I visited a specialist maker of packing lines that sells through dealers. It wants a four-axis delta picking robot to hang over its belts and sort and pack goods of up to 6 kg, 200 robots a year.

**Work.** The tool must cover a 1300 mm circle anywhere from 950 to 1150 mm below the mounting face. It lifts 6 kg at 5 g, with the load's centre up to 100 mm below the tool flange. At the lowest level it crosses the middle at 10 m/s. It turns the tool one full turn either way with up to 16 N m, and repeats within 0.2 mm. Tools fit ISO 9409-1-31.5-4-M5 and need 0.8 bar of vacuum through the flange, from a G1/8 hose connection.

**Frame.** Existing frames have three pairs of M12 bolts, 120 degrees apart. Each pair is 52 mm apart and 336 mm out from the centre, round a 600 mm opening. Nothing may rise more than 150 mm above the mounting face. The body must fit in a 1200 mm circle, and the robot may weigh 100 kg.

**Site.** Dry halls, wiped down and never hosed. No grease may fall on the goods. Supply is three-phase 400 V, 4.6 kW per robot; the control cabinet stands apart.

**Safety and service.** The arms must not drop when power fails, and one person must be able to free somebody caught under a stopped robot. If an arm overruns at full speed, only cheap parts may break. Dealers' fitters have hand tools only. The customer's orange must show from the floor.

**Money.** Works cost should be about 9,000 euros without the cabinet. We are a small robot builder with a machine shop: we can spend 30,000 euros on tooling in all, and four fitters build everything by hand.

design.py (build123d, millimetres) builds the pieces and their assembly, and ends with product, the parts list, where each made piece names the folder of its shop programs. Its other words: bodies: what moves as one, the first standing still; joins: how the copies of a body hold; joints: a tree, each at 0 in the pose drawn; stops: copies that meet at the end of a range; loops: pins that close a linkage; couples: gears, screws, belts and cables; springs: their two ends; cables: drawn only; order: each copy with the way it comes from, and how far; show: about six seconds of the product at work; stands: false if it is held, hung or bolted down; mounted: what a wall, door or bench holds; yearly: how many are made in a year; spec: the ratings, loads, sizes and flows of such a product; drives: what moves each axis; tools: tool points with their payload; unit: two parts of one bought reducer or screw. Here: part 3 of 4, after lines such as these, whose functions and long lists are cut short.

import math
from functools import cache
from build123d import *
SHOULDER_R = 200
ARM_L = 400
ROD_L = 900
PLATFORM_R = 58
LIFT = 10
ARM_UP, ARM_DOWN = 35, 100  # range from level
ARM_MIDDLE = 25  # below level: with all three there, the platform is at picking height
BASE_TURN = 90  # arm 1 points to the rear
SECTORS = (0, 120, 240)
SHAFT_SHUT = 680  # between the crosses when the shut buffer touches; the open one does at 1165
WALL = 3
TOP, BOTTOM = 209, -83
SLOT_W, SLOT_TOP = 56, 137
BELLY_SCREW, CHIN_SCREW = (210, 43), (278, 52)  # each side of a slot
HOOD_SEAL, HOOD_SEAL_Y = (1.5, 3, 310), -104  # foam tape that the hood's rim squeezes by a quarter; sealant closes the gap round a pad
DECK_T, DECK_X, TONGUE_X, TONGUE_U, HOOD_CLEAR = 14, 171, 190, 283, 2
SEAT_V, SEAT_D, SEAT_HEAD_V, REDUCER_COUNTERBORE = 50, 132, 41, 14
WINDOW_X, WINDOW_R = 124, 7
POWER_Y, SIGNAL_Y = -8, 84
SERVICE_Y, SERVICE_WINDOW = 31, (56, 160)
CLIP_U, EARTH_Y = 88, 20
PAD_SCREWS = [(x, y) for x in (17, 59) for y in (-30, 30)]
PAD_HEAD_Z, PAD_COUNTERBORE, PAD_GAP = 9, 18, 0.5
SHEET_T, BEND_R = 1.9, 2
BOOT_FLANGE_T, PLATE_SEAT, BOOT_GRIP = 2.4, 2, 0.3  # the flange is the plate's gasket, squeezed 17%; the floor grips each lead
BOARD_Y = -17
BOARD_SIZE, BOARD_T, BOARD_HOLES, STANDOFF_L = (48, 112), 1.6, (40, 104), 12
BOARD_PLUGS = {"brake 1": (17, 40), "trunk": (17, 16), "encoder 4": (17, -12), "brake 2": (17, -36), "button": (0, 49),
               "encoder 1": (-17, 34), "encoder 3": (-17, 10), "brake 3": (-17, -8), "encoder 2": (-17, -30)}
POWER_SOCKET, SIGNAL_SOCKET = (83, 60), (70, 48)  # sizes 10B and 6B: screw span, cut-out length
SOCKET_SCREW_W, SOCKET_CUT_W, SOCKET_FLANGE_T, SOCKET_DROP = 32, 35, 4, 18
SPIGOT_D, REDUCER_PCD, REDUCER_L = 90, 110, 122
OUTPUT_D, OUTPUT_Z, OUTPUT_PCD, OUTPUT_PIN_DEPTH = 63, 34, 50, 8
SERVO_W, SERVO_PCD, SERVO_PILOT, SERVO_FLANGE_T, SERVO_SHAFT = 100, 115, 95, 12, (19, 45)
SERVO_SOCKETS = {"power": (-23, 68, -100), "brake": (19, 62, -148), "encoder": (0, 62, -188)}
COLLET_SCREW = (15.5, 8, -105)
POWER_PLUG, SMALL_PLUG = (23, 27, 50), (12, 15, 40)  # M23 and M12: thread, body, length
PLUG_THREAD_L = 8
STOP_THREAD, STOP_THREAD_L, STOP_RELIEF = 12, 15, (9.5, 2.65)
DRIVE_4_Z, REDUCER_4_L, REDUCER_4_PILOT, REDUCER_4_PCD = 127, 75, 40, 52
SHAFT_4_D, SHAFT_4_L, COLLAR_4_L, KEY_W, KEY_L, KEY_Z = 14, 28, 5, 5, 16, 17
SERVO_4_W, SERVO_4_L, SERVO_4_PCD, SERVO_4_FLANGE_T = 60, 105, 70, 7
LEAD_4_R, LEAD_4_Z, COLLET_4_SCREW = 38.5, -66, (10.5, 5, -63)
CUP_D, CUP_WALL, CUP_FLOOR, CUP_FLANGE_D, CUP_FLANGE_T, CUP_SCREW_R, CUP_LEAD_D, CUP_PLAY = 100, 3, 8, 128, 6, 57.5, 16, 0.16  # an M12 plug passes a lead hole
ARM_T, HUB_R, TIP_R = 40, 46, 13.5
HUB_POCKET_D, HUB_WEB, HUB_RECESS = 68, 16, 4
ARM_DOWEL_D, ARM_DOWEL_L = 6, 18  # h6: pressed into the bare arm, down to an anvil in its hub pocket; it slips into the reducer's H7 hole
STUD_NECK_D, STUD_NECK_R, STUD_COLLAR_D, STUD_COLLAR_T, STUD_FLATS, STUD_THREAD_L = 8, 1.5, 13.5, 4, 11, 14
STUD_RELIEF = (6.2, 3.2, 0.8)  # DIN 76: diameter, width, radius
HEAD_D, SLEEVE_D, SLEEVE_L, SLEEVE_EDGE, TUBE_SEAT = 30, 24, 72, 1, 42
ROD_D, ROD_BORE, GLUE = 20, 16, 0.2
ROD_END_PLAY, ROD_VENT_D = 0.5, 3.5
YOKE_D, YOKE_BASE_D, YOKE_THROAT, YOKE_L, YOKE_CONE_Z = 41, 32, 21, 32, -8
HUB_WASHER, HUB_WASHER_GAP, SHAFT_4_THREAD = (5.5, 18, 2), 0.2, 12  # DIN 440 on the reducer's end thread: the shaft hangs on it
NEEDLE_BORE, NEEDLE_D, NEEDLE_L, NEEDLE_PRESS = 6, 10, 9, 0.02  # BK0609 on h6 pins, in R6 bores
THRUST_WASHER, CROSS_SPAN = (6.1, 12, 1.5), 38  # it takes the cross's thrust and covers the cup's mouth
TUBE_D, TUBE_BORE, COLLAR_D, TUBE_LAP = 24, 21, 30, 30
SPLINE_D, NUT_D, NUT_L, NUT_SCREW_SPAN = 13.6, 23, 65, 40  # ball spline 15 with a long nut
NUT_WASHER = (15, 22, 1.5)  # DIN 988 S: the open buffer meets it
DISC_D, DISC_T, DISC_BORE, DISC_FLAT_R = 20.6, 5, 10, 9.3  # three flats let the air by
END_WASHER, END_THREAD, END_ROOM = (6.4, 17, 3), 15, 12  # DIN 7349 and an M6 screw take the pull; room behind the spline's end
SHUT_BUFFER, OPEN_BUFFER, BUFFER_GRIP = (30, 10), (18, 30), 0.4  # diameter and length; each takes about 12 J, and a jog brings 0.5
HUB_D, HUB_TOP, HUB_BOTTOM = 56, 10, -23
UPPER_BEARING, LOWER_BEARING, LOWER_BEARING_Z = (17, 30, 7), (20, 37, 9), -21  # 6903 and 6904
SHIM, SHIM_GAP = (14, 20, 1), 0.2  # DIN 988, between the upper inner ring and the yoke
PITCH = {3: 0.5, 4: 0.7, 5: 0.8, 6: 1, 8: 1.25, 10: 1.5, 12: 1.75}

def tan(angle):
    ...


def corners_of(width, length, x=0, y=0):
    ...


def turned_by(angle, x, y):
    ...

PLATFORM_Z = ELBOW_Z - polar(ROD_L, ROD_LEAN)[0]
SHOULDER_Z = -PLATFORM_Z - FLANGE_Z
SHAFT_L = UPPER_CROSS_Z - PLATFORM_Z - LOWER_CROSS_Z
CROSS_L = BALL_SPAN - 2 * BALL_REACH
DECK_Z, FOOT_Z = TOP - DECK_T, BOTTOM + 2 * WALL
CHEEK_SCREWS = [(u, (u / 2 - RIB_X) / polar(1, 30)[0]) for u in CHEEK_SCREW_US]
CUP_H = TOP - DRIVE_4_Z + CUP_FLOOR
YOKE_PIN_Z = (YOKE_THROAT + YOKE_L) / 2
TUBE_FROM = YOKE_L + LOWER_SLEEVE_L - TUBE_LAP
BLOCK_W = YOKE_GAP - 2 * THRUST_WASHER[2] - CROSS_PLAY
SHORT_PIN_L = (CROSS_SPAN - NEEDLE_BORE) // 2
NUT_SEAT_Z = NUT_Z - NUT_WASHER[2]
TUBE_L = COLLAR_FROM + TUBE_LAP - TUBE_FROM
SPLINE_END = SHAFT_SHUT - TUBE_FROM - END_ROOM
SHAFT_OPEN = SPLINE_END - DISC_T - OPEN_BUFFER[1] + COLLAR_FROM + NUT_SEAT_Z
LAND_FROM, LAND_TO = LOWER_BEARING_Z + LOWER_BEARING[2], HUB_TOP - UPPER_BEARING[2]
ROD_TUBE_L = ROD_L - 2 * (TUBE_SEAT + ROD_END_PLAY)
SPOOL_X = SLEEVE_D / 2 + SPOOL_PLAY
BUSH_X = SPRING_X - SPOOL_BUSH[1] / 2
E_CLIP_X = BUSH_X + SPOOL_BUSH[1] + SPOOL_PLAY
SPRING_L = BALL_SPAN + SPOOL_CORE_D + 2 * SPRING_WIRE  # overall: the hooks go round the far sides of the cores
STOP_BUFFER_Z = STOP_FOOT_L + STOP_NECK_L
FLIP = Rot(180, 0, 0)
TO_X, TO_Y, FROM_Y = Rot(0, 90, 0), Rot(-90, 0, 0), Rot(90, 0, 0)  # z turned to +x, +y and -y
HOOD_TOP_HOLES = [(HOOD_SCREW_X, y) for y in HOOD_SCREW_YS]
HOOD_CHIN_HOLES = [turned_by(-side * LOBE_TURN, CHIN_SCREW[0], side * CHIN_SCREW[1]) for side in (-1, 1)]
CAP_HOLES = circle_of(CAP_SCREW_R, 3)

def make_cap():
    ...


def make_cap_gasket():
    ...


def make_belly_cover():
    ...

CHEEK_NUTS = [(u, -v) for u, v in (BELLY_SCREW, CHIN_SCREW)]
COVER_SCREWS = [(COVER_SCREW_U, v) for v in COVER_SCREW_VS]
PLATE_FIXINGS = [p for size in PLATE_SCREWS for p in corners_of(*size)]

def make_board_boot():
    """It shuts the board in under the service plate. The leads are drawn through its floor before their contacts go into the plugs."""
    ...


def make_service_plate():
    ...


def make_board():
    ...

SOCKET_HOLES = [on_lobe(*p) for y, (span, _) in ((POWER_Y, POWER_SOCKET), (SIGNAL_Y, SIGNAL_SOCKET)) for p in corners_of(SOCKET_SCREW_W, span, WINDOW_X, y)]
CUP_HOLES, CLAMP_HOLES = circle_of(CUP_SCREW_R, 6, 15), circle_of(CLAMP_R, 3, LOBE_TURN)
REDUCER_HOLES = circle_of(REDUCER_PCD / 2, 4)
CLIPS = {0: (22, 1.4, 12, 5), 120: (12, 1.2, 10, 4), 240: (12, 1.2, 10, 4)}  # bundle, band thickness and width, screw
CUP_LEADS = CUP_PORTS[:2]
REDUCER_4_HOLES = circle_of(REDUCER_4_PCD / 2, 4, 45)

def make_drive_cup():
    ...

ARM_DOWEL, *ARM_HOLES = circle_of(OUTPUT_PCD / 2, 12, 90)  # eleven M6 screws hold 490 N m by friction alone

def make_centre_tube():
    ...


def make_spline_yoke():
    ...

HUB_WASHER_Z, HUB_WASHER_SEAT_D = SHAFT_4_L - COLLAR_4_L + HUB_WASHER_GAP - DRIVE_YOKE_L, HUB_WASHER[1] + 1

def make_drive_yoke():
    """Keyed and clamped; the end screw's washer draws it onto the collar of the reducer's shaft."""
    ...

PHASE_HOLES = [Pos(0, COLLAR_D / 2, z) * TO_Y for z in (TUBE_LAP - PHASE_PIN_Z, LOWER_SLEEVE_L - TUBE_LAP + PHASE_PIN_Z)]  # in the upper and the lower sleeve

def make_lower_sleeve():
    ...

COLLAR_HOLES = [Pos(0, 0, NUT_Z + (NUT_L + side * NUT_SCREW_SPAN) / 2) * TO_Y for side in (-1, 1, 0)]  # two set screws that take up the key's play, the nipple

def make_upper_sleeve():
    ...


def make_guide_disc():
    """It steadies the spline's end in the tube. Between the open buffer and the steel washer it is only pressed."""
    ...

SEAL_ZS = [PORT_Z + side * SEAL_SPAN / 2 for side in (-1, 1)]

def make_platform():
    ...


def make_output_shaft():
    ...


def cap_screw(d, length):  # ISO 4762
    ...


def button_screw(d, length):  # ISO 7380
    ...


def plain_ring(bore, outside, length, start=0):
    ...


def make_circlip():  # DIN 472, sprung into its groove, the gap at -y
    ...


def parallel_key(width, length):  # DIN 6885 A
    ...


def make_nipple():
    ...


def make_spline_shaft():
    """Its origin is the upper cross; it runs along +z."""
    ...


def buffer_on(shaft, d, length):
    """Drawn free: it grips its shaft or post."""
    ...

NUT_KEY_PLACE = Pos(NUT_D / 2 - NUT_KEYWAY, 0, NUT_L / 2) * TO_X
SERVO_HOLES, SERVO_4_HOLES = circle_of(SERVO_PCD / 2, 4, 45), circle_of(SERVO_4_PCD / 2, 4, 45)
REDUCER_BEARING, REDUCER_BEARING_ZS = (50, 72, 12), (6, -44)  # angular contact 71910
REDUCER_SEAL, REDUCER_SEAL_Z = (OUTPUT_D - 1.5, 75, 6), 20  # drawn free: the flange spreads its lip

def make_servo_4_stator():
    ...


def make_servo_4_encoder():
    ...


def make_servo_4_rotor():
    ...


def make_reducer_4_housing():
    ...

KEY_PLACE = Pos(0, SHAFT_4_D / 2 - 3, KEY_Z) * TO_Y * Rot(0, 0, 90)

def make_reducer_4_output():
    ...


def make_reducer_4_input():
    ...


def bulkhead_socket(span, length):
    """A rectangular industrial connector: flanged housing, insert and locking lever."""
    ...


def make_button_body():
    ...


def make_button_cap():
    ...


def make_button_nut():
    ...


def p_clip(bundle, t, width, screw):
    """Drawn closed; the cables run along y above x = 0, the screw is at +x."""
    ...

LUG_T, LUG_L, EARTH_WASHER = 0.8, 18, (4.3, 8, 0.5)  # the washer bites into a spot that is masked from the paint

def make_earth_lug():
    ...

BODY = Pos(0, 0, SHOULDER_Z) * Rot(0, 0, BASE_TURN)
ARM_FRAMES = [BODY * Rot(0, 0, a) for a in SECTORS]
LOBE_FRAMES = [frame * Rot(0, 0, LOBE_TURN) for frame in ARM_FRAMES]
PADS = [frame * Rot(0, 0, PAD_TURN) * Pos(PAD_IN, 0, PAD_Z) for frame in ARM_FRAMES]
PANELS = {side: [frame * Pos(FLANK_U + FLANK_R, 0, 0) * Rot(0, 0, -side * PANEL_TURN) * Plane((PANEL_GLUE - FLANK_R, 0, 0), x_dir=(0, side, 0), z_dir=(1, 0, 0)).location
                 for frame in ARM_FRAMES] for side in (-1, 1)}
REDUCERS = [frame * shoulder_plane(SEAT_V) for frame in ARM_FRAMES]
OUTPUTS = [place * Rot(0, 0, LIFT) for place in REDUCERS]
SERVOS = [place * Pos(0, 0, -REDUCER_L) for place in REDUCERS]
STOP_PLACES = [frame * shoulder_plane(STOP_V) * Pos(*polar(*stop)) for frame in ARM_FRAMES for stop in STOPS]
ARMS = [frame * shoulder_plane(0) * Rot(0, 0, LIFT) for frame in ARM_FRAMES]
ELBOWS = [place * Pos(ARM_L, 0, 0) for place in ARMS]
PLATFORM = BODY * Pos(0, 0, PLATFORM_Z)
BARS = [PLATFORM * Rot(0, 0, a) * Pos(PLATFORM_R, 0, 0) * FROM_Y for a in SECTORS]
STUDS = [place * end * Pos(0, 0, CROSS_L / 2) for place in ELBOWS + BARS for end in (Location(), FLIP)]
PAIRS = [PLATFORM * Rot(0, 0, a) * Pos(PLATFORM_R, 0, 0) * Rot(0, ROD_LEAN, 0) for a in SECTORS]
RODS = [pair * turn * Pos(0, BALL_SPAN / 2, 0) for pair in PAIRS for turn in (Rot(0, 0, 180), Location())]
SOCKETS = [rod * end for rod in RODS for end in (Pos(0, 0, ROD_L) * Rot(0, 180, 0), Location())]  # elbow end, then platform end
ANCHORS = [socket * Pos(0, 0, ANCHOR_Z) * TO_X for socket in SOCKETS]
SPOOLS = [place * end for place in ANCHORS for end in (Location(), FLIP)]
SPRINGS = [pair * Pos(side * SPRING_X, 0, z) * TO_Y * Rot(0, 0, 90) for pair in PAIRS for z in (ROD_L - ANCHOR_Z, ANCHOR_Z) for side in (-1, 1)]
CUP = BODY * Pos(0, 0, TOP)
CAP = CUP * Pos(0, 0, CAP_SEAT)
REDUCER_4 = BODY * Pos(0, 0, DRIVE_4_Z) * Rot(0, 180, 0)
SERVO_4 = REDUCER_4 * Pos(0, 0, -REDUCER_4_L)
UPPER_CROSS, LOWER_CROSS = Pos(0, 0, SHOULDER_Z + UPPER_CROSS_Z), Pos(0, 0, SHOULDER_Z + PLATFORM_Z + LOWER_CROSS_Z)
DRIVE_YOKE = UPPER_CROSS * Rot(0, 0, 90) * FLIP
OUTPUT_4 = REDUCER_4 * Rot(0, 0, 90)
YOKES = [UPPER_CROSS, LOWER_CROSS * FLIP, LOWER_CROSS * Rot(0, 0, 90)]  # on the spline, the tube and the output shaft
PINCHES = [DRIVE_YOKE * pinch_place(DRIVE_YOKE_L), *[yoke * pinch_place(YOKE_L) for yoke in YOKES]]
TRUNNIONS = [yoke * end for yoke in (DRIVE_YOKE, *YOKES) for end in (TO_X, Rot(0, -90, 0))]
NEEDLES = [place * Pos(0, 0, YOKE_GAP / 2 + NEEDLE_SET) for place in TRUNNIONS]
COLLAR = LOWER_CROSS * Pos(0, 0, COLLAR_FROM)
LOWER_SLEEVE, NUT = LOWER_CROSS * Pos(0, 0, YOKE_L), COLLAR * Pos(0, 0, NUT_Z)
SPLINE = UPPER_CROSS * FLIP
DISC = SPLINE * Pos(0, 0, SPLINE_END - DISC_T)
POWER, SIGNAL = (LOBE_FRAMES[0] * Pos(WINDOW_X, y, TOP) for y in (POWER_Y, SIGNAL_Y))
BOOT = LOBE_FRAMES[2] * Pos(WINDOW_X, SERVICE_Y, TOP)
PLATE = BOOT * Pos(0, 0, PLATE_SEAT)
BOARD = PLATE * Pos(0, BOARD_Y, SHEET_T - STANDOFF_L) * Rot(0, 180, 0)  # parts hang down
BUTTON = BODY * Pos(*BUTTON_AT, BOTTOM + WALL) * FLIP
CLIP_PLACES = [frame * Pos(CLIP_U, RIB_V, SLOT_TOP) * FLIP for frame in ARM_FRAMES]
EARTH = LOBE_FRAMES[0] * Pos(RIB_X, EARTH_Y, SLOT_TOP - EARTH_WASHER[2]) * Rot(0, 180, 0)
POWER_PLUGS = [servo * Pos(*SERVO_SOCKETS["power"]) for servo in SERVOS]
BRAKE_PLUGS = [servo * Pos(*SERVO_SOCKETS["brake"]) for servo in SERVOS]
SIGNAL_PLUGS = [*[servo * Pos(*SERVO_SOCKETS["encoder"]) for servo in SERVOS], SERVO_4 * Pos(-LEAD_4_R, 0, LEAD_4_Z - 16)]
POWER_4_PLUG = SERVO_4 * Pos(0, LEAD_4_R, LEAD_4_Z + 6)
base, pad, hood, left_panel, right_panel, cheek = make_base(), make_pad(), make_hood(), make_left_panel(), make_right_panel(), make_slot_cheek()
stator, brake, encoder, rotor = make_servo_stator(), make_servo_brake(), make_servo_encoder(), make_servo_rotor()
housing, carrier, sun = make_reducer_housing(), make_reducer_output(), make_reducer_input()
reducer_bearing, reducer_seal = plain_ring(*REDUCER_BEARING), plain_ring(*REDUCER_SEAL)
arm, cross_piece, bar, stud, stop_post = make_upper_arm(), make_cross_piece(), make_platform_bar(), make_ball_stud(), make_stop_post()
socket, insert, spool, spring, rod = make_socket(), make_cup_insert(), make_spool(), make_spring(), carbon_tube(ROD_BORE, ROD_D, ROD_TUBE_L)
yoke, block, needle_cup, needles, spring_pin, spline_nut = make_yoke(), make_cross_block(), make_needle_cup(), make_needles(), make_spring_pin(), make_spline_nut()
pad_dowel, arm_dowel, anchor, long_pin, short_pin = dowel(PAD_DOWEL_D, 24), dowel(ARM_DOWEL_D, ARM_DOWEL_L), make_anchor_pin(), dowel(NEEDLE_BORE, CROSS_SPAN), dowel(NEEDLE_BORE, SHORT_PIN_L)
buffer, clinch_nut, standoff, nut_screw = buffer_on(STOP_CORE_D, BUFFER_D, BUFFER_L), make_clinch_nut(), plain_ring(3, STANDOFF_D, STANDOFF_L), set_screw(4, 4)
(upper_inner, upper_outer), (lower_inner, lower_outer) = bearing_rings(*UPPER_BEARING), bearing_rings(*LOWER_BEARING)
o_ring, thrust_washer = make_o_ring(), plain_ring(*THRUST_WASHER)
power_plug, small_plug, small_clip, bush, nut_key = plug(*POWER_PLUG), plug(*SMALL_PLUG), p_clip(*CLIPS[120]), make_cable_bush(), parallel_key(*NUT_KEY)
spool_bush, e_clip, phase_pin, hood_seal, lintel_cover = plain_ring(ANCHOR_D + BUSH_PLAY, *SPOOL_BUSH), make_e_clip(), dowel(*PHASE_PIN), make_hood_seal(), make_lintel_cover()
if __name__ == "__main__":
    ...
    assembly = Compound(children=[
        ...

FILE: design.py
        *[place * Pos(*p, PAD_HEAD_Z) * cap_screw(10, 25) for place in PADS for p in PAD_SCREWS],  # Pad screw
        *[frame * hood for frame in LOBE_FRAMES],  # Hood
        *[place * left_panel for place in PANELS[1]],  # Left panel
        *[place * right_panel for place in PANELS[-1]],  # Right panel

        *[frame * Pos(*p, TOP) * button_screw(4, 12) for frame in LOBE_FRAMES for p in HOOD_TOP_HOLES],  # Hood screw
        *[frame * Pos(*p, BOTTOM) * FLIP * button_screw(4, 12) for frame in LOBE_FRAMES for p in HOOD_CHIN_HOLES],  # Hood screw
        *[frame * Pos(DECK_X, HOOD_SEAL_Y, TOP - WALL) * hood_seal for frame in LOBE_FRAMES],  # Hood seal
        CUP * make_cap_gasket(),  # Cap gasket-1
        CAP * make_cap(),  # Cap-1
        *[CAP * Pos(*p, WALL) * button_screw(4, 10) for p in CAP_HOLES],  # Cover screw
        BODY * Pos(0, 0, BOTTOM + WALL) * make_belly_cover(),  # Belly cover-1
        *[frame * Pos(BELLY_SCREW[0], side * BELLY_SCREW[1], BOTTOM + WALL) * FLIP * button_screw(4, 10) for frame in ARM_FRAMES for side in (-1, 1)],  # Cover screw
        *[frame * cheek for frame in ARM_FRAMES],  # Slot cheek
        *[frame * Pos(*p, FOOT_Z + SHEET_T) * clinch_nut for frame in ARM_FRAMES for p in CHEEK_NUTS],  # Clinch nut
        *[frame * Pos(*p, SLOT_TOP - SHEET_T) * FLIP * button_screw(4, 10) for frame in ARM_FRAMES for p in CHEEK_SCREWS],  # Cover screw
        *[place * housing for place in REDUCERS],  # Reducer housing
        *[place * carrier for place in OUTPUTS],  # Reducer output
        *[place * sun for place in REDUCERS],  # Reducer input
        *[place * Pos(0, 0, z) * reducer_bearing for place in REDUCERS for z in REDUCER_BEARING_ZS],  # Reducer bearing
        *[place * Pos(0, 0, REDUCER_SEAL_Z) * reducer_seal for place in REDUCERS],  # Reducer seal
        *[place * Pos(*COLLET_SCREW) * TO_Y * cap_screw(6, 20) for place in REDUCERS],  # Collet screw
        *[place * Pos(*p, SEAT_V - SEAT_HEAD_V) * cap_screw(8, 25) for place in REDUCERS for p in REDUCER_HOLES],  # Reducer screw
        *[place * stator for place in SERVOS],  # Servo stator
        *[place * rotor for place in SERVOS],  # Servo rotor
        *[place * brake for place in SERVOS],  # Servo brake
        *[place * encoder for place in SERVOS],  # Servo encoder
        *[place * Pos(*p, -SERVO_FLANGE_T) * FLIP * cap_screw(6, 25) for place in SERVOS for p in SERVO_HOLES],  # Servo screw
        *[place * stop_post for place in STOP_PLACES],  # Stop post
        *[place * Pos(0, 0, STOP_BUFFER_Z) * buffer for place in STOP_PLACES],  # Stop buffer
        *[place * arm for place in ARMS],  # Upper arm
        *[place * Pos(*ARM_DOWEL, HUB_WEB - ARM_T / 2 - ARM_DOWEL_L) * arm_dowel for place in ARMS],  # Arm dowel
        *[place * Pos(*p, HUB_WEB - ARM_T / 2) * cap_screw(6, 25) for place in ARMS for p in ARM_HOLES],  # Arm screw
        *[place * cross_piece for place in ELBOWS],  # Cross piece
        *[place * stud for place in STUDS],  # Ball stud
        *[place * Pos(0, 0, TUBE_SEAT + ROD_END_PLAY) * rod for place in RODS],  # Rod tube
        *[place * socket for place in SOCKETS],  # Socket
        *[place * FROM_Y * insert for place in SOCKETS],  # Cup insert
        *[place * anchor for place in ANCHORS],  # Anchor pin
        *[place * Pos(0, 0, SPOOL_X) * spool for place in SPOOLS],  # Spool
        *[place * Pos(0, 0, BUSH_X) * spool_bush for place in SPOOLS],  # Spool bush
        *[place * Pos(0, 0, E_CLIP_X) * e_clip for place in SPOOLS],  # Spool clip
        *[place * Pos(0, 0, -SPRING_L / 2) * spring for place in SPRINGS],  # Spring
        PLATFORM * make_platform(),  # Platform-1
        *[place * bar for place in BARS],  # Platform bar
        PLATFORM * Pos(0, 0, LAND_TO) * upper_outer,  # Bearing outer ring-1
        PLATFORM * Pos(0, 0, LAND_TO) * upper_inner,  # Bearing inner ring-1
        PLATFORM * Pos(0, 0, LOWER_BEARING_Z) * lower_outer,  # Lower bearing outer ring-1
        PLATFORM * Pos(0, 0, LOWER_BEARING_Z) * lower_inner,  # Lower bearing inner ring-1
        *[PLATFORM * Pos(0, 0, z) * o_ring for z in SEAL_ZS],  # Shaft O-ring
        PLATFORM * Rot(0, 0, 90) * make_output_shaft(),  # Output shaft-1
        PLATFORM * Pos(0, 0, HUB_TOP) * plain_ring(*SHIM),  # Support ring-1
        CUP * make_drive_cup(),  # Drive cup-1
        *[CUP * Pos(*p, CUP_FLANGE_T) * cap_screw(5, 16) for p in CUP_HOLES],  # Cup screw
        *[CUP * Pos(*p, -CUP_H) * FLIP * cap_screw(5, 16) for p in REDUCER_4_HOLES],  # Cup screw
        *[CUP * Pos(*p, -CUP_H) * bush for p in CUP_LEADS],  # Cable bush
        REDUCER_4 * make_reducer_4_housing(),  # Small reducer housing-1
        OUTPUT_4 * make_reducer_4_output(),  # Small reducer output-1
        REDUCER_4 * make_reducer_4_input(),  # Small reducer input-1
        REDUCER_4 * Pos(*COLLET_4_SCREW) * TO_Y * cap_screw(4, 12),  # Small collet screw-1
        SERVO_4 * make_servo_4_stator(),  # Small servo stator-1
        SERVO_4 * make_servo_4_rotor(),  # Small servo rotor-1
        SERVO_4 * make_servo_4_encoder(),  # Small servo encoder-1
        *[SERVO_4 * Pos(*p, -SERVO_4_FLANGE_T) * FLIP * cap_screw(4, 16) for p in SERVO_4_HOLES],  # Small servo screw
        OUTPUT_4 * KEY_PLACE * parallel_key(KEY_W, KEY_L),  # Key-1
        DRIVE_YOKE * make_drive_yoke(),  # Drive yoke-1
        DRIVE_YOKE * Pos(0, 0, HUB_WASHER_Z) * plain_ring(*HUB_WASHER),  # Hub washer-1
        DRIVE_YOKE * Pos(0, 0, HUB_WASHER_Z + HUB_WASHER[2]) * button_screw(5, 12),  # Hub screw-1
        YOKES[0] * make_spline_yoke(),  # Spline yoke-1
        *[place * yoke for place in YOKES[1:]],  # Yoke
        *[place * cap_screw(5, 16) for place in PINCHES],  # Yoke screw
        *[place * Pos(0, 0, -YOKE_PIN_Z) * TO_X * spring_pin for place in YOKES],  # Yoke pin
        *[place * needle_cup for place in NEEDLES],  # Needle cup
        *[place * needles for place in NEEDLES],  # Needle cage
        *[place * Pos(0, 0, BLOCK_W / 2) * thrust_washer for place in TRUNNIONS],  # Thrust washer
        *[place * block for place in (UPPER_CROSS, LOWER_CROSS)],  # Cross block
        *[place * TO_X * Pos(0, 0, -CROSS_SPAN / 2) * long_pin for place in (UPPER_CROSS, LOWER_CROSS)],  # Long cross pin
        *[place * end * Pos(0, 0, NEEDLE_BORE / 2) * short_pin for place in (UPPER_CROSS, LOWER_CROSS) for end in (TO_Y, FROM_Y)],  # Short cross pin
        SPLINE * make_spline_shaft(),  # Spline shaft-1
        NUT * spline_nut,  # Spline nut-1
        NUT * NUT_KEY_PLACE * nut_key,  # Nut key-1
        COLLAR * Pos(0, 0, NUT_SEAT_Z) * plain_ring(*NUT_WASHER),  # Nut washer-1
        NUT * Pos(0, 0, NUT_L) * make_circlip(),  # Nut circlip-1
        *[COLLAR * place * Pos(0, 0, NUT_D / 2 + 4) * nut_screw for place in COLLAR_HOLES[:2]],  # Nut set screw
        COLLAR * COLLAR_HOLES[2] * Pos(0, 0, COLLAR_D / 2) * make_nipple(),  # Grease nipple-1
        DISC * make_guide_disc(),  # Guide disc-1
        DISC * Pos(0, 0, DISC_T) * plain_ring(*END_WASHER),  # Disc washer-1
        DISC * Pos(0, 0, DISC_T + END_WASHER[2]) * button_screw(6, 16),  # Disc screw-1
        DISC * Pos(0, 0, -OPEN_BUFFER[1]) * buffer_on(SPLINE_D, *OPEN_BUFFER),  # Open buffer-1
        SPLINE * Pos(0, 0, YOKE_L) * buffer_on(SPLINE_D, *SHUT_BUFFER),  # Shut buffer-1
        COLLAR * make_upper_sleeve(),  # Upper sleeve-1
        LOWER_CROSS * Pos(0, 0, TUBE_FROM) * make_centre_tube(),  # Centre tube-1
        LOWER_SLEEVE * make_lower_sleeve(),  # Lower sleeve-1
        *[place * hole * FLIP * phase_pin for place, hole in zip((COLLAR, LOWER_SLEEVE), PHASE_HOLES)],  # Phase pin
        POWER * bulkhead_socket(*POWER_SOCKET),  # Power socket-1
        SIGNAL * bulkhead_socket(*SIGNAL_SOCKET),  # Signal socket-1
        *[BODY * Pos(*p, TOP + SOCKET_FLANGE_T) * button_screw(4, 10) for p in SOCKET_HOLES],  # Cover screw
        BOOT * make_board_boot(),  # Board boot-1
        PLATE * make_service_plate(),  # Service plate-1
        *[PLATE * Pos(*p, SHEET_T) * button_screw(4, 10) for p in PLATE_FIXINGS],  # Cover screw
        *[BOARD * Pos(*p, -STANDOFF_L) * standoff for p in corners_of(*BOARD_HOLES)],  # Standoff
        BOARD * make_board(),  # Board-1
        *[BOARD * Pos(*p, BOARD_T) * button_screw(3, 6) for p in corners_of(*BOARD_HOLES)],  # Board screw
        BUTTON * make_button_body(),  # Release button body-1
        BUTTON * make_button_cap(),  # Release button cap-1
        BUTTON * Pos(0, 0, -WALL) * make_button_nut(),  # Release button nut-1
        CLIP_PLACES[0] * p_clip(*CLIPS[0]),  # Large cable clip-1
        CLIP_PLACES[0] * Pos(CLIPS[0][0] / 2 + 8, 0, 2 * CLIPS[0][1]) * button_screw(5, 12),  # Clip screw-1
        *[place * small_clip for place in CLIP_PLACES[1:]],  # Small cable clip
        *[place * Pos(CLIPS[120][0] / 2 + 8, 0, 2 * CLIPS[120][1]) * button_screw(4, 10) for place in CLIP_PLACES[1:]],  # Cover screw
        *[frame * lintel_cover for frame in ARM_FRAMES],  # Lintel cover
        *[frame * Pos(*p, TOP) * button_screw(4, 10) for frame in ARM_FRAMES for p in COVER_SCREWS],  # Cover screw
        EARTH * Pos(0, 0, -EARTH_WASHER[2]) * plain_ring(*EARTH_WASHER),  # Earth washer-1
        EARTH * make_earth_lug(),  # Earth lug-1
        EARTH * Pos(0, 0, LUG_T) * button_screw(4, 10),  # Earth screw-1
        *[place * power_plug for place in POWER_PLUGS],  # Power plug
        POWER_4_PLUG * small_plug,  # Small power plug-1
        *[place * small_plug for place in BRAKE_PLUGS],  # Brake plug
        *[place * small_plug for place in SIGNAL_PLUGS],  # Signal plug
    ])


# ---- The product
def at(place, *point):
    return [round(v, 3) for v in (place * Pos(*point)).position] if point else [round(v, 3) for v in place.position]


def way(place, *direction):
    return [round(v, 5) for v in (place * Pos(*direction)).position - place.position]


def copies(name, *numbers):
    return [f"{name}-{n}" for n in numbers]


def share(name, k, each, first=0):
    """The k-th set of copies, counted from 0."""
    return copies(name, *range(first + k * each + 1, first + (k + 1) * each + 1))


def made(folder, material, finish, **more):
    return {"folder": folder, "material": material, "finish": finish, **more}


def bought(name, material, finish, grams, **more):
    return {"bought": name, "material": material, "finish": finish, "grams": grams, **more}


def thread(male, d, start, end, pitch=None):
    return {"male": male, "d": d, "pitch": pitch or PITCH[d], "from": list(start), "to": list(end)}


def tappings(d, points, start, end):
    return [thread(False, d, (*p, start), (*p, end)) for p in points]


def socket_thread(size, x, y, z):
    return [thread(True, size[0], (x, y, z), (x, y, z + PLUG_THREAD_L), 1)]


def plug_thread(size):
    return [thread(False, size[0], (0, 0, 0), (0, 0, PLUG_THREAD_L), 1)]


def put(names, place=None, direction=(0, 0, 1), travel=40):
    return {"put": [names] if isinstance(names, str) else names, **({"from": way(place, *direction), "travel": travel} if place else {})}


def put_each(names, places, direction=(0, 0, 1), travel=40):
    return [put(name, place, direction, travel) for name, place in zip(names, places)]


def group(name, *steps):
    return {"group": name, "steps": list(steps)}


BELOW = (0, 0, -1)
SERVO_NAME = "low-inertia AC servo motor 1.5 kW, 400 V, 3000 rpm rated and 5000 top, 4.8 N m, 2.3 kg cm2, IP65, 100 mm flange, 24 V holding brake, thermal protector, 23-bit multi-turn encoder"
REDUCER_NAME = "planetary reducer size 90, high-torque type, two stages, 31 to 1, flange output with 11 M6, 140 N m rated, 315 accelerating, 525 in an emergency stop, 1.5 arcmin, IP65"
SERVO_4_NAME = "AC servo motor 400 W, 400 V, 3000 rpm, 1.27 N m, IP65, 60 mm flange, thermal protector, 23-bit multi-turn encoder"
REDUCER_4_NAME = "planetary reducer size 60, 10 to 1, keyed shaft 14 with M5 end thread on taper roller bearings, 15 N m, 4.4 kN along the shaft"
SPLINE_NAME = "ball spline 15 (shaft 13.6), hardened and ground, ends machined to order with the cross hole in line with the keyway, with one long, sealed nut 23 x 65 that has a grease hole into its ball tracks"
NEEDLE_NAME = "closed needle bearing BK0609, 6 x 10 x 9, packed with food-grade grease"
LOWER_BEARING_NAME = "deep groove ball bearing 6904-2RS C3, 20 x 37 x 9"
BUTTON_NAME = "stainless push button for a 16 mm hole, one make contact, 24 V 3 A"
BAR_THREADS = [thread(False, 8, (0, 0, side * CROSS_L / 2), (0, 0, side * (CROSS_L / 2 - STUD_THREAD_L - 3))) for side in (-1, 1)]
ANODISED, PAINTED, WHITE, ORANGE = "#161616 anodised", "#f4f4f4 paint", "#f4f4f4 plastic", "#ff8214 plastic"

# Screws of M6 and over are class 12.9. All screws in the drives and on what moves, the ball studs and the stop posts are set with thread locker.
PIECES = {
    "Base": made("base", "aluminium A356", PAINTED),
    "Mounting pad": made("mounting_pad", "steel C45", "blackened steel"),
    "Hood": made("hood", "ABS", WHITE),
    "Left panel": made("left_panel", "ABS", ORANGE),
    "Right panel": made("right_panel", "ABS", ORANGE),
    "Cap": made("cap", "ABS", WHITE),
    "Belly cover": made("belly_cover", "ABS", WHITE),
    "Slot cheek": made("slot_cheek", "aluminium 5052-H32", PAINTED),
    "Lintel cover": made("lintel_cover", "aluminium 5052-H32", PAINTED),
    "Cap gasket": made("cap_gasket", "foam", "light grey rubber"),
    "Board boot": made("board_boot", "rubber EPDM", "light grey rubber"),
    "Service plate": made("service_plate", "aluminium 5052-H32", PAINTED),
    "Board": made("board", "FR4", "green plastic"),
    "Drive cup": made("drive_cup", "aluminium 6061-T6", "aluminium"),
    "Stop post": made("stop_post", "structural steel S355", "blackened steel", threads=[thread(True, STOP_THREAD, (0, 0, -STOP_RELIEF[1]), (0, 0, -STOP_THREAD_L))]),
    "Upper arm": made("upper_arm", "aluminium 7075-T6", ANODISED),
    "Cross piece": made("cross_piece", "aluminium 7075-T6", ANODISED, threads=BAR_THREADS),
    "Ball stud": made("ball_stud", "stainless steel 420", "stainless steel", threads=[thread(True, 8, (0, 0, -STUD_RELIEF[1]), (0, 0, -STUD_THREAD_L))]),
    "Socket": made("socket", "aluminium 6061-T6", ANODISED),
    "Cup insert": made("cup_insert", "phenolic laminate", "black plastic"),
    "Spool": made("spool", "brass C360", "brass"),
    "Spring": made("spring", "stainless steel 304", "stainless steel"),
    "Platform": made("platform", "aluminium 6061-T6", "aluminium"),
    "Platform bar": made("platform_bar", "alloy steel 42CrMo4", "nickel", threads=BAR_THREADS),
    "Output shaft": made("output_shaft", "stainless steel 303", "stainless steel"),
    "Drive yoke": made("drive_yoke", "aluminium 7075-T6", "aluminium"),
    "Spline yoke": made("spline_yoke", "aluminium 7075-T6", "aluminium"),
    "Yoke": made("yoke", "aluminium 7075-T6", "aluminium"),
    "Cross block": made("cross_block", "alloy steel 42CrMo4", "nickel"),
    "Upper sleeve": made("upper_sleeve", "aluminium 6061-T6", ANODISED),
    "Lower sleeve": made("lower_sleeve", "aluminium 7075-T6", ANODISED),
    "Guide disc": made("guide_disc", "acetal (POM)", "white plastic"),
    "Servo stator": bought(SERVO_NAME, "aluminium, steel and copper", "dark grey paint", 4300, threads=socket_thread(POWER_PLUG, *SERVO_SOCKETS["power"])),
    "Servo rotor": bought(SERVO_NAME, "steel", "bright steel", 1350),
    "Servo brake": bought(SERVO_NAME, "steel", "grey paint", 1150, threads=socket_thread(SMALL_PLUG, *SERVO_SOCKETS["brake"])),
    "Servo encoder": bought(SERVO_NAME, "aluminium", "black paint", 250, threads=socket_thread(SMALL_PLUG, *SERVO_SOCKETS["encoder"])),
    "Reducer housing": bought(REDUCER_NAME, "steel and aluminium", "bright steel", 3600,
                              threads=tappings(8, REDUCER_HOLES, 0, -18) + tappings(6, SERVO_HOLES, -REDUCER_L, 16 - REDUCER_L)),
    "Reducer output": bought(REDUCER_NAME, "steel", "bright steel", 1450, threads=tappings(6, ARM_HOLES, OUTPUT_Z, OUTPUT_Z - 15)),
    "Reducer input": bought(REDUCER_NAME, "steel", "bright steel", 370, threads=[thread(False, 6, (COLLET_SCREW[0], -0.75, COLLET_SCREW[2]), (COLLET_SCREW[0], -15, COLLET_SCREW[2]))]),
    "Reducer bearing": bought(REDUCER_NAME, "bearing steel", "ground steel", 130),
    "Reducer seal": bought(REDUCER_NAME, "rubber FKM", "black rubber", 15),
    "Small servo stator": bought(SERVO_4_NAME, "aluminium, steel and copper", "dark grey paint", 850, threads=socket_thread(SMALL_PLUG, 0, LEAD_4_R, LEAD_4_Z + 6)),
    "Small servo rotor": bought(SERVO_4_NAME, "steel", "bright steel", 330),
    "Small servo encoder": bought(SERVO_4_NAME, "aluminium", "black paint", 90, threads=socket_thread(SMALL_PLUG, -LEAD_4_R, 0, LEAD_4_Z - 16)),
    "Small reducer housing": bought(REDUCER_4_NAME, "steel and aluminium", "bright steel", 650,
                                    threads=tappings(5, REDUCER_4_HOLES, 0, -10) + tappings(4, SERVO_4_HOLES, -REDUCER_4_L, 11 - REDUCER_4_L)),
    "Small reducer output": bought(REDUCER_4_NAME, "steel", "bright steel", 220, threads=tappings(5, [(0, 0)], SHAFT_4_L, SHAFT_4_L - SHAFT_4_THREAD)),
    "Small reducer input": bought(REDUCER_4_NAME, "steel", "bright steel", 80, threads=[thread(False, 4, (COLLET_4_SCREW[0], -0.75, COLLET_4_SCREW[2]), (COLLET_4_SCREW[0], -10, COLLET_4_SCREW[2]))]),
    "Rod tube": bought(f"roll-wrapped carbon fibre tube {ROD_D} x {ROD_BORE}, cut to {ROD_TUBE_L:g}", "carbon fibre", "#1c1c1c plastic", 143),
    "Centre tube": bought(f"roll-wrapped carbon fibre tube {TUBE_D} x {TUBE_BORE} for torsion, three quarters of its plies at +-45 degrees, cut to {TUBE_L}, both ends notched in one plane",
                          "carbon fibre", "#1c1c1c plastic", 77),
    "Spline shaft": bought(SPLINE_NAME, "hardened steel, 60 HRC", "ground steel", 665, threads=tappings(6, [(0, 0)], SPLINE_END, SPLINE_END - END_THREAD)),
    "Spline nut": bought(SPLINE_NAME, "bearing steel", "ground steel", 130),
    "Needle cup": bought(NEEDLE_NAME, "case-hardened sheet steel", "bright steel", 1.43),
    "Needle cage": bought(NEEDLE_NAME, "bearing steel 100Cr6 needles in a steel cage", "bright steel", 1.17),
    "Bearing outer ring": {"bought": "BEARING 6903"},
    "Bearing inner ring": {"bought": "BEARING 6903"},
    "Lower bearing outer ring": bought(LOWER_BEARING_NAME, "bearing steel", "ground steel", 26),
    "Lower bearing inner ring": bought(LOWER_BEARING_NAME, "bearing steel", "ground steel", 11),
    "Support ring": bought("shim ring DIN 988 14 x 20 x 1", "spring steel", "bright steel", 1.26),
    "Thrust washer": bought("self-lubricating plastic thrust washer 6 x 12 x 1.5", "acetal (POM)", "dark grey plastic", 0.18),
    "Hub washer": bought("large washer DIN 440 R, M5, 5.5 x 18 x 2", "steel", "zinc steel", 3.6),
    "Disc washer": bought("heavy washer DIN 7349, M6, 6.4 x 17 x 3", "steel", "zinc steel", 4.6),
    "Arm dowel": bought(f"hardened and ground dowel pin {ARM_DOWEL_D} h6 x {ARM_DOWEL_L}, steel", "hardened steel, 60 HRC", "ground steel", 4),
    "Nut key": bought("parallel key DIN6885 A 3 x 3 x 16, steel C45", "steel C45", "bright steel", 1.08),
    "Anchor pin": bought("hinge pin 4 h6 x 51, hardened and ground, with a groove for an E-clip at each end", "hardened stainless steel, 55 HRC", "ground steel", 4.9),
    "Spool bush": bought("self-lubricating plastic plain bush 4 x 5.5 x 8", "acetal (POM)", "dark grey plastic", 0.13),
    "Nut washer": bought("support washer DIN 988 S 15 x 22 x 1.5", "spring steel", "bright steel", 2.4),
    "Nut circlip": bought("bore circlip DIN 472 23 x 1.2, groove 24.1 x 1.3", "spring steel", "blackened spring steel", 1.3, flexible=True),
    "Hood seal": bought("self-adhesive closed-cell EPDM foam tape 3 x 1.5, cut to 310", "foam", "light grey rubber", 0.2),
    "Key": bought("parallel key DIN6885 A 5 x 5 x 16, steel C45", "steel C45", "bright steel", 2.93),
    "Yoke pin": bought("spring pin 4 x 30, slotted, to ISO 8752", "spring steel", "oiled spring steel", 1.77),
    "Long cross pin": bought(f"hardened and ground dowel pin 6 h6 x {CROSS_SPAN}, steel", "hardened steel, 60 HRC", "ground steel", 8.4),
    "Short cross pin": bought(f"hardened and ground dowel pin 6 h6 x {SHORT_PIN_L}, steel", "hardened steel, 60 HRC", "ground steel", 3.5),
    "Grease nipple": bought("grease nipple M4, straight", "brass", "nickel", 1, threads=[thread(True, 4, (0, 0, 0), (0, 0, -3.3))]),
    "Stop buffer": bought("polyurethane buffer tube 28 x 20 for a 14 post, 95 Shore A", "TPU", "dark grey rubber", 11.3),
    "Shut buffer": bought("polyurethane buffer ring 30 x 10 for a 13.6 shaft, 90 Shore A", "TPU", "dark grey rubber", 6.8),
    "Open buffer": bought("polyurethane buffer tube 18 x 30 for a 13.6 shaft, 90 Shore A", "TPU", "dark grey rubber", 4.2),
    "Power socket": bought("rectangular bulkhead connector size 10B, keyed, 18 poles and earth, 500 V, 16 A, IP65, with flange gasket, its leads potted in", "aluminium", "light grey paint", 170),
    "Signal socket": bought("rectangular bulkhead connector size 6B, keyed, 55 poles, 160 V, 10 A, IP65, with flange gasket, its lead potted in", "aluminium", "light grey paint", 140),
    "Power plug": bought("circular motor plug M23, keyed, 3 poles and earth, 630 V, 30 A", "zinc", "nickel", 75, threads=plug_thread(POWER_PLUG)),
    "Small power plug": bought("circular plug M12 S, keyed, 3 poles and earth, 630 V, 12 A", "zinc", "nickel", 20, threads=plug_thread(SMALL_PLUG)),
    "Brake plug": bought("circular plug M12 T, keyed to fit no encoder socket, 4 poles, 63 V, 12 A", "zinc", "nickel", 20, threads=plug_thread(SMALL_PLUG)),
    "Signal plug": bought("circular plug M12 A, keyed, shielded, 8 poles, 30 V, 2 A", "zinc", "nickel", 20, threads=plug_thread(SMALL_PLUG)),
    "Release button body": bought(BUTTON_NAME, "stainless steel 304", "stainless steel", 13.7, threads=[thread(True, 16, (0, 0, 0), (0, 0, -15), 1)]),
    "Release button cap": bought(BUTTON_NAME, "stainless steel 304", "stainless steel", 2.3),
    "Release button nut": bought(BUTTON_NAME, "nickel brass", "nickel", 2.4, threads=[thread(False, 16, (0, 0, 0), (0, 0, -3), 1)]),
    "Large cable clip": bought("nylon P-clip 22 mm, 12 wide, M5, black", "pa6", "black plastic", 2),
    "Small cable clip": bought("nylon P-clip 12 mm, 10 wide, M4, black", "pa6", "black plastic", 1),
    "Cable bush": bought("slit rubber cable bush for a 16 hole and a 6 cable", "rubber EPDM", "black rubber", 2.3),
    "Earth washer": bought("serrated lock washer M4, DIN 6798 A, 4.3 x 8", "spring steel", "zinc steel", 0.14),
    "Earth lug": bought("crimp ring terminal M4, 1.5-2.5 mm2", "copper, tinned", "tin", 0.8),
    **{name: {"bought": size} for name, size in {
        "Pad screw": "ISO4762 M10x25", "Reducer screw": "ISO4762 M8x25", "Servo screw": "ISO4762 M6x25", "Arm screw": "ISO4762 M6x25", "Collet screw": "ISO4762 M6x20",
        "Cup screw": "ISO4762 M5x16", "Small servo screw": "ISO4762 M4x16", "Small collet screw": "ISO4762 M4x12", "Clip screw": "ISO7380 M5x12", "Hood screw": "ISO7380 M4x12",
        "Cover screw": "ISO7380 M4x10", "Earth screw": "ISO7380 M4x10", "Board screw": "ISO7380 M3x6", "Disc screw": "ISO7380 M6x16", "Yoke screw": "ISO4762 M5x16", "Hub screw": "ISO7380 M5x12",
        "Nut set screw": "ISO4026 M4x4", "Pad dowel": "ISO2338 8x24", "Phase pin": "ISO2338 3x4", "Spool clip": "DIN6799 3.2",
        "Shaft O-ring": "ORING 20x2", "Clinch nut": "CLINCH M4", "Standoff": "STANDOFF M3x12"}.items()},
}

ARM_NUMBERS = range(3)
ROD_NAMES = [f"rod {k + 1}{side}" for k in ARM_NUMBERS for side in "ab"]


def rod_parts(k):
    return [f"Rod tube-{k + 1}", *[c for name, each in (("Socket", 2), ("Cup insert", 2), ("Anchor pin", 2), ("Spool", 4), ("Spool bush", 4), ("Spool clip", 4)) for c in share(name, k, each)]]


def cross_parts(k):
    return [c for name, each in (("Cross block", 1), ("Long cross pin", 1), ("Short cross pin", 2), ("Needle cage", 4), ("Thrust washer", 4)) for c in share(name, k, each)]


BODIES = {
    "frame": ["Base-1"],
    **{f"arm {k + 1}": [*[f"{name}-{k + 1}" for name in ("Upper arm", "Reducer output", "Arm dowel", "Cross piece")], *share("Arm screw", k, len(ARM_HOLES)), *share("Ball stud", k, 2)] for k in ARM_NUMBERS},
    **{f"rotor {k + 1}": [f"{name}-{k + 1}" for name in ("Servo rotor", "Reducer input", "Collet screw")] for k in ARM_NUMBERS},
    **{name: rod_parts(k) + (share("Spring", k // 2, 4) if k % 2 == 0 else []) for k, name in enumerate(ROD_NAMES)},
    "platform": ["Platform-1", *share("Platform bar", 0, 3), *share("Ball stud", 1, 6), "Bearing outer ring-1", "Lower bearing outer ring-1", *share("Shaft O-ring", 0, 2)],
    "flange": ["Output shaft-1", "Bearing inner ring-1", "Lower bearing inner ring-1", "Support ring-1", "Yoke-2", "Yoke pin-3", "Yoke screw-4", *share("Needle cup", 3, 2)],
    "rotor 4": ["Small servo rotor-1", "Small reducer input-1", "Small collet screw-1"],
    "drive yoke": ["Small reducer output-1", "Key-1", "Drive yoke-1", "Hub washer-1", "Hub screw-1", "Yoke screw-1", *share("Needle cup", 0, 2)],
    "upper cross": cross_parts(0),
    "spline": ["Spline shaft-1", "Spline yoke-1", "Yoke pin-1", "Yoke screw-2", *share("Needle cup", 1, 2), "Shut buffer-1", "Open buffer-1", "Guide disc-1", "Disc washer-1", "Disc screw-1"],
    "centre tube": ["Centre tube-1", "Upper sleeve-1", "Spline nut-1", "Nut key-1", "Nut washer-1", "Nut circlip-1", *share("Nut set screw", 0, 2), "Grease nipple-1", "Lower sleeve-1",
                    *share("Phase pin", 0, 2), "Yoke-1", "Yoke pin-2", "Yoke screw-3", *share("Needle cup", 2, 2)],
    "lower cross": cross_parts(1),
    "release button": ["Release button cap-1"],
}

YOKE_NAMES = ["Drive yoke-1", "Spline yoke-1", *copies("Yoke", 1, 2)]

JOINS = [
    *[[f"Pad dowel-{n}", "Base-1", "press"] for n in range(1, 7)],
    *[[f"Left panel-{k + 1}", f"Hood-{k + 1}", "glue"] for k in ARM_NUMBERS],
    *[[f"Right panel-{(k + 1) % 3 + 1}", f"Hood-{k + 1}", "glue"] for k in ARM_NUMBERS],
    *[[nut, f"Slot cheek-{k + 1}", "press"] for k in ARM_NUMBERS for nut in share("Clinch nut", k, 2)],
    *[[standoff, "Service plate-1", "press"] for standoff in share("Standoff", 0, 4)],
    *[[f"Reducer input-{n}", f"Servo rotor-{n}", "clamp"] for n in (1, 2, 3)],
    ["Small reducer input-1", "Small servo rotor-1", "clamp"],
    *[[f"{name}-{n}", f"Upper arm-{n}", "press"] for name in ("Arm dowel", "Cross piece") for n in (1, 2, 3)],
    *[[f"Platform bar-{n}", "Platform-1", "press"] for n in (1, 2, 3)],
    *[[socket, f"Rod tube-{k + 1}", "glue"] for k in range(6) for socket in share("Socket", k, 2)],
    *[[f"{name}-{n}", f"Socket-{n}", "press"] for name in ("Cup insert", "Anchor pin") for n in range(1, 13)],
    *[[f"Spool bush-{k + 1}", f"Spool-{k + 1}", "press"] for k in range(len(SPOOLS))],  # the two turn on their pin, between socket and clip
    *[[seal, "Base-1", "glue"] for seal in share("Hood seal", 0, 3)],
    ["Phase pin-1", "Upper sleeve-1", "press"],
    ["Phase pin-2", "Lower sleeve-1", "press"],
    ["Bearing outer ring-1", "Platform-1", "press"],
    ["Lower bearing outer ring-1", "Platform-1", "glue"],  # slid in with the shaft, in retaining compound
    *[[inner, "Output shaft-1", "press"] for inner in ("Bearing inner ring-1", "Lower bearing inner ring-1")],
    *[[f"Stop buffer-{n}", f"Stop post-{n}", "press"] for n in range(1, 7)],
    *[[buffer, "Spline shaft-1", "press"] for buffer in ("Shut buffer-1", "Open buffer-1")],
    *[[yoke, shaft, "clamp"] for yoke, shaft in zip(YOKE_NAMES, ("Small reducer output-1", "Spline shaft-1", "Lower sleeve-1", "Output shaft-1"))],
    *[[bush, "Drive cup-1", "press"] for bush in share("Cable bush", 0, 2)],
    *[[cup, yoke, "press"] for k, yoke in enumerate(YOKE_NAMES) for cup in share("Needle cup", k, 2)],
    *[[f"Yoke pin-{n}", YOKE_NAMES[n], "press"] for n in (1, 2, 3)],
    *[[pin, f"Cross block-{k + 1}", "press"] for k in (0, 1) for pin in (f"Long cross pin-{k + 1}", *share("Short cross pin", k, 2))],
    *[[sleeve, "Centre tube-1", "glue"] for sleeve in ("Upper sleeve-1", "Lower sleeve-1")],
]


def hinge(name, on, moves, place, axis=(0, 0, 1), **more):
    return {"name": name, "type": "hinge", "on": on, "moves": moves, "at": at(place), "axis": way(place, *axis), **more}


def ball(name, on, moves, place, tilt=(-50, 50), lean=(-50, 50)):
    return {"name": name, "type": "ball", "on": on, "moves": moves, "at": at(place), "axis": way(place, 0, 0, 1), "range": {"tilt": list(tilt), "lean": list(lean), "turn": [-45, 45]}}


JOINTS = [  # a shoulder's angle grows as its arm goes down
    *[hinge(f"shoulder {k + 1}", "frame", f"arm {k + 1}", ARMS[k], BELOW, range=[LIFT - ARM_UP, LIFT + ARM_DOWN],
            after={f"shoulder {n + 1}": LIFT + ARM_MIDDLE for n in ARM_NUMBERS if n != k}) for k in ARM_NUMBERS],
    hinge("axis 4", "frame", "drive yoke", UPPER_CROSS, range=[-360, 360]),
    *[hinge(f"motor {k + 1}", "frame", f"rotor {k + 1}", SERVOS[k], BELOW) for k in ARM_NUMBERS],
    hinge("motor 4", "frame", "rotor 4", SERVO_4, BELOW),
    ball("elbow 1a", "arm 1", ROD_NAMES[0], SOCKETS[0], lean=(-110, 35)),
    ball("platform 1a", ROD_NAMES[0], "platform", SOCKETS[1]),
    *[ball(f"platform {name[4:]}", "platform", name, RODS[k]) for k, name in enumerate(ROD_NAMES) if k],
    hinge("flange", "platform", "flange", PLATFORM),
    hinge("upper cross", "drive yoke", "upper cross", UPPER_CROSS, (0, 1, 0), range=[-45, 45]),
    hinge("upper yoke", "upper cross", "spline", UPPER_CROSS, (1, 0, 0), range=[-45, 45]),
    {"name": "telescope", "type": "slide", "on": "spline", "moves": "centre tube", "at": at(COLLAR), "axis": list(BELOW), "range": [SHAFT_SHUT - SHAFT_L, SHAFT_OPEN - SHAFT_L]},
    hinge("lower cross", "centre tube", "lower cross", LOWER_CROSS, (1, 0, 0), range=[-45, 45]),
    {"name": "brake release", "type": "slide", "on": "frame", "moves": "release button", "at": at(BUTTON), "axis": way(BUTTON, *BELOW), "range": [0, 2.5]},
]


def drive_steps(k):
    """One shoulder from the pad down: drive unit, arm and slot cheek."""
    n, reducer, frame = k + 1, REDUCERS[k], ARM_FRAMES[k]
    return [
        put(share("Pad dowel", k, 2), BODY), put(f"Mounting pad-{n}", BODY), put(share("Pad screw", k, 4), BODY),
        group(f"drive {n}",
              put([*[f"Reducer {part}-{n}" for part in ("housing", "output", "input", "seal")], *share("Reducer bearing", k, 2)]),
              put([f"Servo {part}-{n}" for part in ("stator", "rotor", "brake", "encoder")], reducer, BELOW, 60),
              put(share("Servo screw", k, 4), reducer, BELOW, 220), put(f"Collet screw-{n}", reducer, (0, 1, 0), 70)),
        put(f"@drive {n}", reducer, BELOW, 200), put(share("Reducer screw", k, 4), reducer),
        group(f"upper arm {n}", put(f"Upper arm-{n}"), put(f"Arm dowel-{n}", ARMS[k], BELOW), put(f"Cross piece-{n}", ARMS[k], travel=70),
              *put_each(share("Ball stud", k, 2), STUDS[2 * k:])),
        {"put": [f"@upper arm {n}"], "path": [way(frame, 0, -20, 0), way(frame, 300, 0, 0)]},
        put(share("Arm screw", k, len(ARM_HOLES)), reducer, travel=60),
        group(f"cheek {n}", put(f"Slot cheek-{n}"), put(share("Clinch nut", k, 2), BODY, travel=10)),
        put(f"@cheek {n}", BODY, BELOW, 250), put(share("Cover screw", k, 2, 9), BODY, BELOW, 30),
        put(f"Lintel cover-{n}", frame, (1, 0, 0)), put(share("Cover screw", k, 2, 33), BODY),
    ]


def rod_steps(k):
    sockets, spools = SOCKETS[2 * k:2 * k + 2], range(4 * k, 4 * k + 4)
    return [
        *[group(f"spool {n + 1}", put(f"Spool-{n + 1}"), put(f"Spool bush-{n + 1}", SPOOLS[n], travel=12)) for n in spools],
        group(ROD_NAMES[k], put(f"Rod tube-{k + 1}"), *put_each(share("Socket", k, 2), sockets, BELOW), *put_each(share("Cup insert", k, 2), sockets, (0, -1, 0), 30),
              *put_each(share("Anchor pin", k, 2), sockets, (1, 0, 0), 50),
              *[step for n in spools for step in (put(f"@spool {n + 1}", SPOOLS[n], travel=20), put(f"Spool clip-{n + 1}", SPOOLS[n], (-1, 0, 0), 10))]),
        {"put": [f"@{ROD_NAMES[k]}"], "path": [way(RODS[k], 0, 11, 0), way(PAIRS[k // 2], 150, 0, 0)]},
    ]


def clamp_steps(k):
    """Yoke k sits on its stub: the pin sets its phase, then the screw clamps it."""
    return [put(f"Yoke pin-{k}", PINCHES[k]), put(f"Yoke screw-{k + 1}", PINCHES[k])]


def trunnion_steps(k, *pins):
    """The cross block lies between the ears of yoke k: washers, pins through the ears, and the closed cups last."""
    ends = (2 * k, 2 * k + 1)
    return [*[put(f"Thrust washer-{n + 1}", TRUNNIONS[n], (0, 1, 0), 25) for n in ends], *pins,
            *[put([f"Needle cup-{n + 1}", f"Needle cage-{n + 1}"], NEEDLES[n], travel=20) for n in ends]]


def short_pins(k, cross):
    return put_each(share("Short cross pin", k, 2), (cross * TO_Y, cross * FROM_Y))


ORDER = [
    put("Base-1"),
    *[put(share(name, k, 2), REDUCERS[k], travel=70) for k in ARM_NUMBERS for name in ("Stop post", "Stop buffer")],
    *[step for k in ARM_NUMBERS for step in drive_steps(k)],
    group("spline", put("Spline shaft-1"), *[put(name, BODY, BELOW, SPLINE_END) for name in ("Spline nut-1", "Nut washer-1")], put("Nut key-1", COLLAR, (1, 0, 0)),
          *[put(name, BODY, BELOW) for name in ("Open buffer-1", "Guide disc-1", "Disc washer-1", "Disc screw-1")]),
    group("lower sleeve", put("Lower sleeve-1"), put("Phase pin-2", COLLAR, (0, 1, 0))),
    group("centre shaft", put("Upper sleeve-1"), put("Phase pin-1", COLLAR, (0, 1, 0)), put("Centre tube-1", BODY, BELOW), put("@lower sleeve", BODY, BELOW),
          put("@spline", BODY, travel=SPLINE_END), put("Nut circlip-1", BODY),
          put(copies("Nut set screw", 1, 2), COLLAR, (0, 1, 0)), put("Grease nipple-1", COLLAR, (0, 1, 0)), put("Shut buffer-1", BODY),
          put("Spline yoke-1", BODY), *clamp_steps(1), put("Cross block-1", BODY), *trunnion_steps(1, put("Long cross pin-1", UPPER_CROSS, (1, 0, 0), 50)),
          put("Yoke-1", BODY, BELOW), *clamp_steps(2), put("Cross block-2", BODY, BELOW), *trunnion_steps(2, put("Long cross pin-2", LOWER_CROSS, (1, 0, 0), 50)),
          put("Yoke-2", BODY, BELOW), *trunnion_steps(3, *short_pins(1, LOWER_CROSS))),
    group("drive 4", put(["Small reducer housing-1", "Small reducer output-1", "Small reducer input-1"]),
          put(["Small servo stator-1", "Small servo rotor-1", "Small servo encoder-1"], BODY), put(share("Small servo screw", 0, 4), BODY, travel=110),
          put("Small collet screw-1", REDUCER_4, (0, 1, 0), 45), put("Key-1", OUTPUT_4, (0, 1, 0)),
          put("Drive cup-1", BODY, BELOW, 120), put(share("Cup screw", 0, 4, 6), BODY, BELOW), put(share("Cable bush", 0, 2), BODY, BELOW),
          *[put(name, BODY, BELOW) for name in ("Drive yoke-1", "Hub washer-1", "Hub screw-1")], put("Yoke screw-1", PINCHES[0]),
          put("@centre shaft", BODY, BELOW), *trunnion_steps(0, *short_pins(0, UPPER_CROSS))),
    put("@drive 4", BODY, travel=900), put(share("Cup screw", 0, 6), BODY),
    put("Power socket-1", BODY), put("Signal socket-1", BODY), put(share("Cover screw", 0, 8, 15), BODY),
    group("service plate", put("Service plate-1"), put(share("Standoff", 0, 4), BODY), put("Board-1", BODY, BELOW), put(share("Board screw", 0, 4), BODY, BELOW)),
    put("Board boot-1", BODY, travel=50), put("@service plate", BODY, travel=50), put(share("Cover screw", 0, 8, 23), BODY),
    put(["Large cable clip-1", *copies("Small cable clip", 1, 2), "Earth washer-1"], BODY, BELOW), put("Earth lug-1", BODY, BELOW),
    put(["Clip screw-1", *copies("Cover screw", 32, 33), "Earth screw-1"], BODY, BELOW),
    *put_each(share("Power plug", 0, 3), POWER_PLUGS, travel=15), *put_each(share("Brake plug", 0, 3), BRAKE_PLUGS, travel=12),
    *put_each(share("Signal plug", 0, 4), SIGNAL_PLUGS, travel=12), put("Small power plug-1", POWER_4_PLUG, travel=12),
    group("belly", put("Belly cover-1"), put(["Release button body-1", "Release button cap-1"], BUTTON), put("Release button nut-1", BUTTON, BELOW)),
    put("@belly", BODY, BELOW, 700), put(share("Cover screw", 0, 6, 3), BODY, BELOW),
    group("output shaft", put("Output shaft-1"), put(["Lower bearing outer ring-1", "Lower bearing inner ring-1"], BODY, travel=50)),
    group("platform", put("Platform-1"), *put_each(share("Platform bar", 0, 3), BARS, travel=60), *put_each(share("Ball stud", 1, 6), STUDS[6:], travel=16),
          put("Shaft O-ring-1", BODY, BELOW), put("Shaft O-ring-2", BODY), put("@output shaft", BODY, BELOW, 60),
          put(["Bearing outer ring-1", "Bearing inner ring-1"], BODY), put("Support ring-1", BODY)),
    put("@platform", BODY, BELOW), *clamp_steps(3),
    *[step for k in range(6) for step in rod_steps(k)],
    *[put(f"Spring-{k + 1}", place, (1, 0, 0), 20) for k, place in enumerate(SPRINGS)],  # from the side: a puller draws the hooks past the cores
    put(share("Hood seal", 0, 3), BODY),
    *[step for k in ARM_NUMBERS for step in (
        group(f"hood {k + 1}", put(f"Hood-{k + 1}"), put(f"Left panel-{k + 1}", PANELS[1][k]), put(f"Right panel-{(k + 1) % 3 + 1}", PANELS[-1][(k + 1) % 3])),
        put(f"@hood {k + 1}", LOBE_FRAMES[k], (1, 0, 0), 400), put(share("Hood screw", k, 3), BODY), put(share("Hood screw", k, 2, 9), BODY, BELOW))],
    put("Cap gasket-1", BODY, travel=130), put("Cap-1", BODY, travel=130), put(share("Cover screw", 0, 3), BODY),
]


def shoulders(x, y, depth):
    angles = {}
    for k, sector in enumerate(SECTORS):
        u, v = turned_by(-BASE_TURN - sector, x, y)
        u += PLATFORM_R - SHOULDER_R
        reach = math.hypot(u, depth)
        bend = math.acos((ARM_L ** 2 + reach ** 2 + v ** 2 - ROD_L ** 2) / (2 * ARM_L * reach))
        angles[f"shoulder {k + 1}"] = round(math.degrees(math.atan2(depth, u) - bend) + LIFT, 1)
    return angles


PICKS = [(-380, -120, 820, 0, 0.7), (-380, -120, 990, 0, 0.4), (-380, -120, 820, 0, 0.4), (380, 100, 820, 180, 0.8), (380, 100, 990, 180, 0.4), (380, 100, 820, 180, 0.4),
         (0, 0, 780, 0, 0.4), (0, 650, 760, -180, 0.5), (0, 650, 900, -180, 0.3), (0, 650, 760, -180, 0.3), (0, -650, 760, 90, 0.8), (0, -650, 900, 90, 0.3), (0, 0, -PLATFORM_Z, 0, 0.7)]


def cable(d, finish, *corners):
    """Straight runs between the corners, bent round each at four diameters."""
    points = [Vector(corner) for corner in corners]
    runs = [(b - a).normalized() for a, b in zip(points, points[1:])]
    through = [(points[0], runs[0])]
    for corner, before, after in zip(points[1:], runs, runs[1:]):
        tangent = 4 * d * tan(before.get_angle(after) / 2)
        through += [(corner - before * tangent, before), (corner + after * tangent, after)]
    through.append((points[-1], runs[-1]))
    return {"d": d, "finish": finish, "through": [["frame", [round(v, 2) for v in point], [round(v, 4) for v in run]] for point, run in through]}


def drop(place, x, y, top, bottom):
    """Down from a terminal."""
    return [at(place, x, y, top), at(place, x, y, bottom)]


def from_power(x, y, bottom):
    return drop(LOBE_FRAMES[0], WINDOW_X + x, POWER_Y + y, TOP - SOCKET_DROP, bottom)


def from_board(name, bottom, aside=0):
    x, y = BOARD_PLUGS[name]
    return drop(LOBE_FRAMES[2], WINDOW_X - x + aside, SERVICE_Y + BOARD_Y + y, TOP + PLATE_SEAT + SHEET_T - STANDOFF_L - BOARD_T, bottom)


def in_clip(k, du, dw, *vs):
    """A straight lane through the clip under arm k's rib."""
    bundle, t, _, _ = CLIPS[SECTORS[k]]
    return [at(ARM_FRAMES[k], CLIP_U + du, v, SLOT_TOP - t - bundle / 2 + dw) for v in vs]


def to_servo(k, name):
    """Along a shoulder drive into its plug; brake and encoder cables come in over the power cable."""
    x, y, z = SERVO_SOCKETS[name]
    u, end = SHOULDER_R + x, SEAT_V + REDUCER_L - z - (POWER_PLUG if name == "power" else SMALL_PLUG)[2]
    corners = {"power": [(130, y)], "brake": [(130, 100), (215, y)], "encoder": [(155, 100), (235, y)]}[name]
    return [at(ARM_FRAMES[k], u, v, w) for v, w in [*corners, (end, y)]]


LEAD_4_LEVEL = TOP - CUP_H - 33


def to_servo_4(plug_place):
    """Up through the floor of the drive cup."""
    end = at(plug_place, 0, 0, SMALL_PLUG[2])
    return [[*end[:2], SHOULDER_Z + LEAD_4_LEVEL], end]
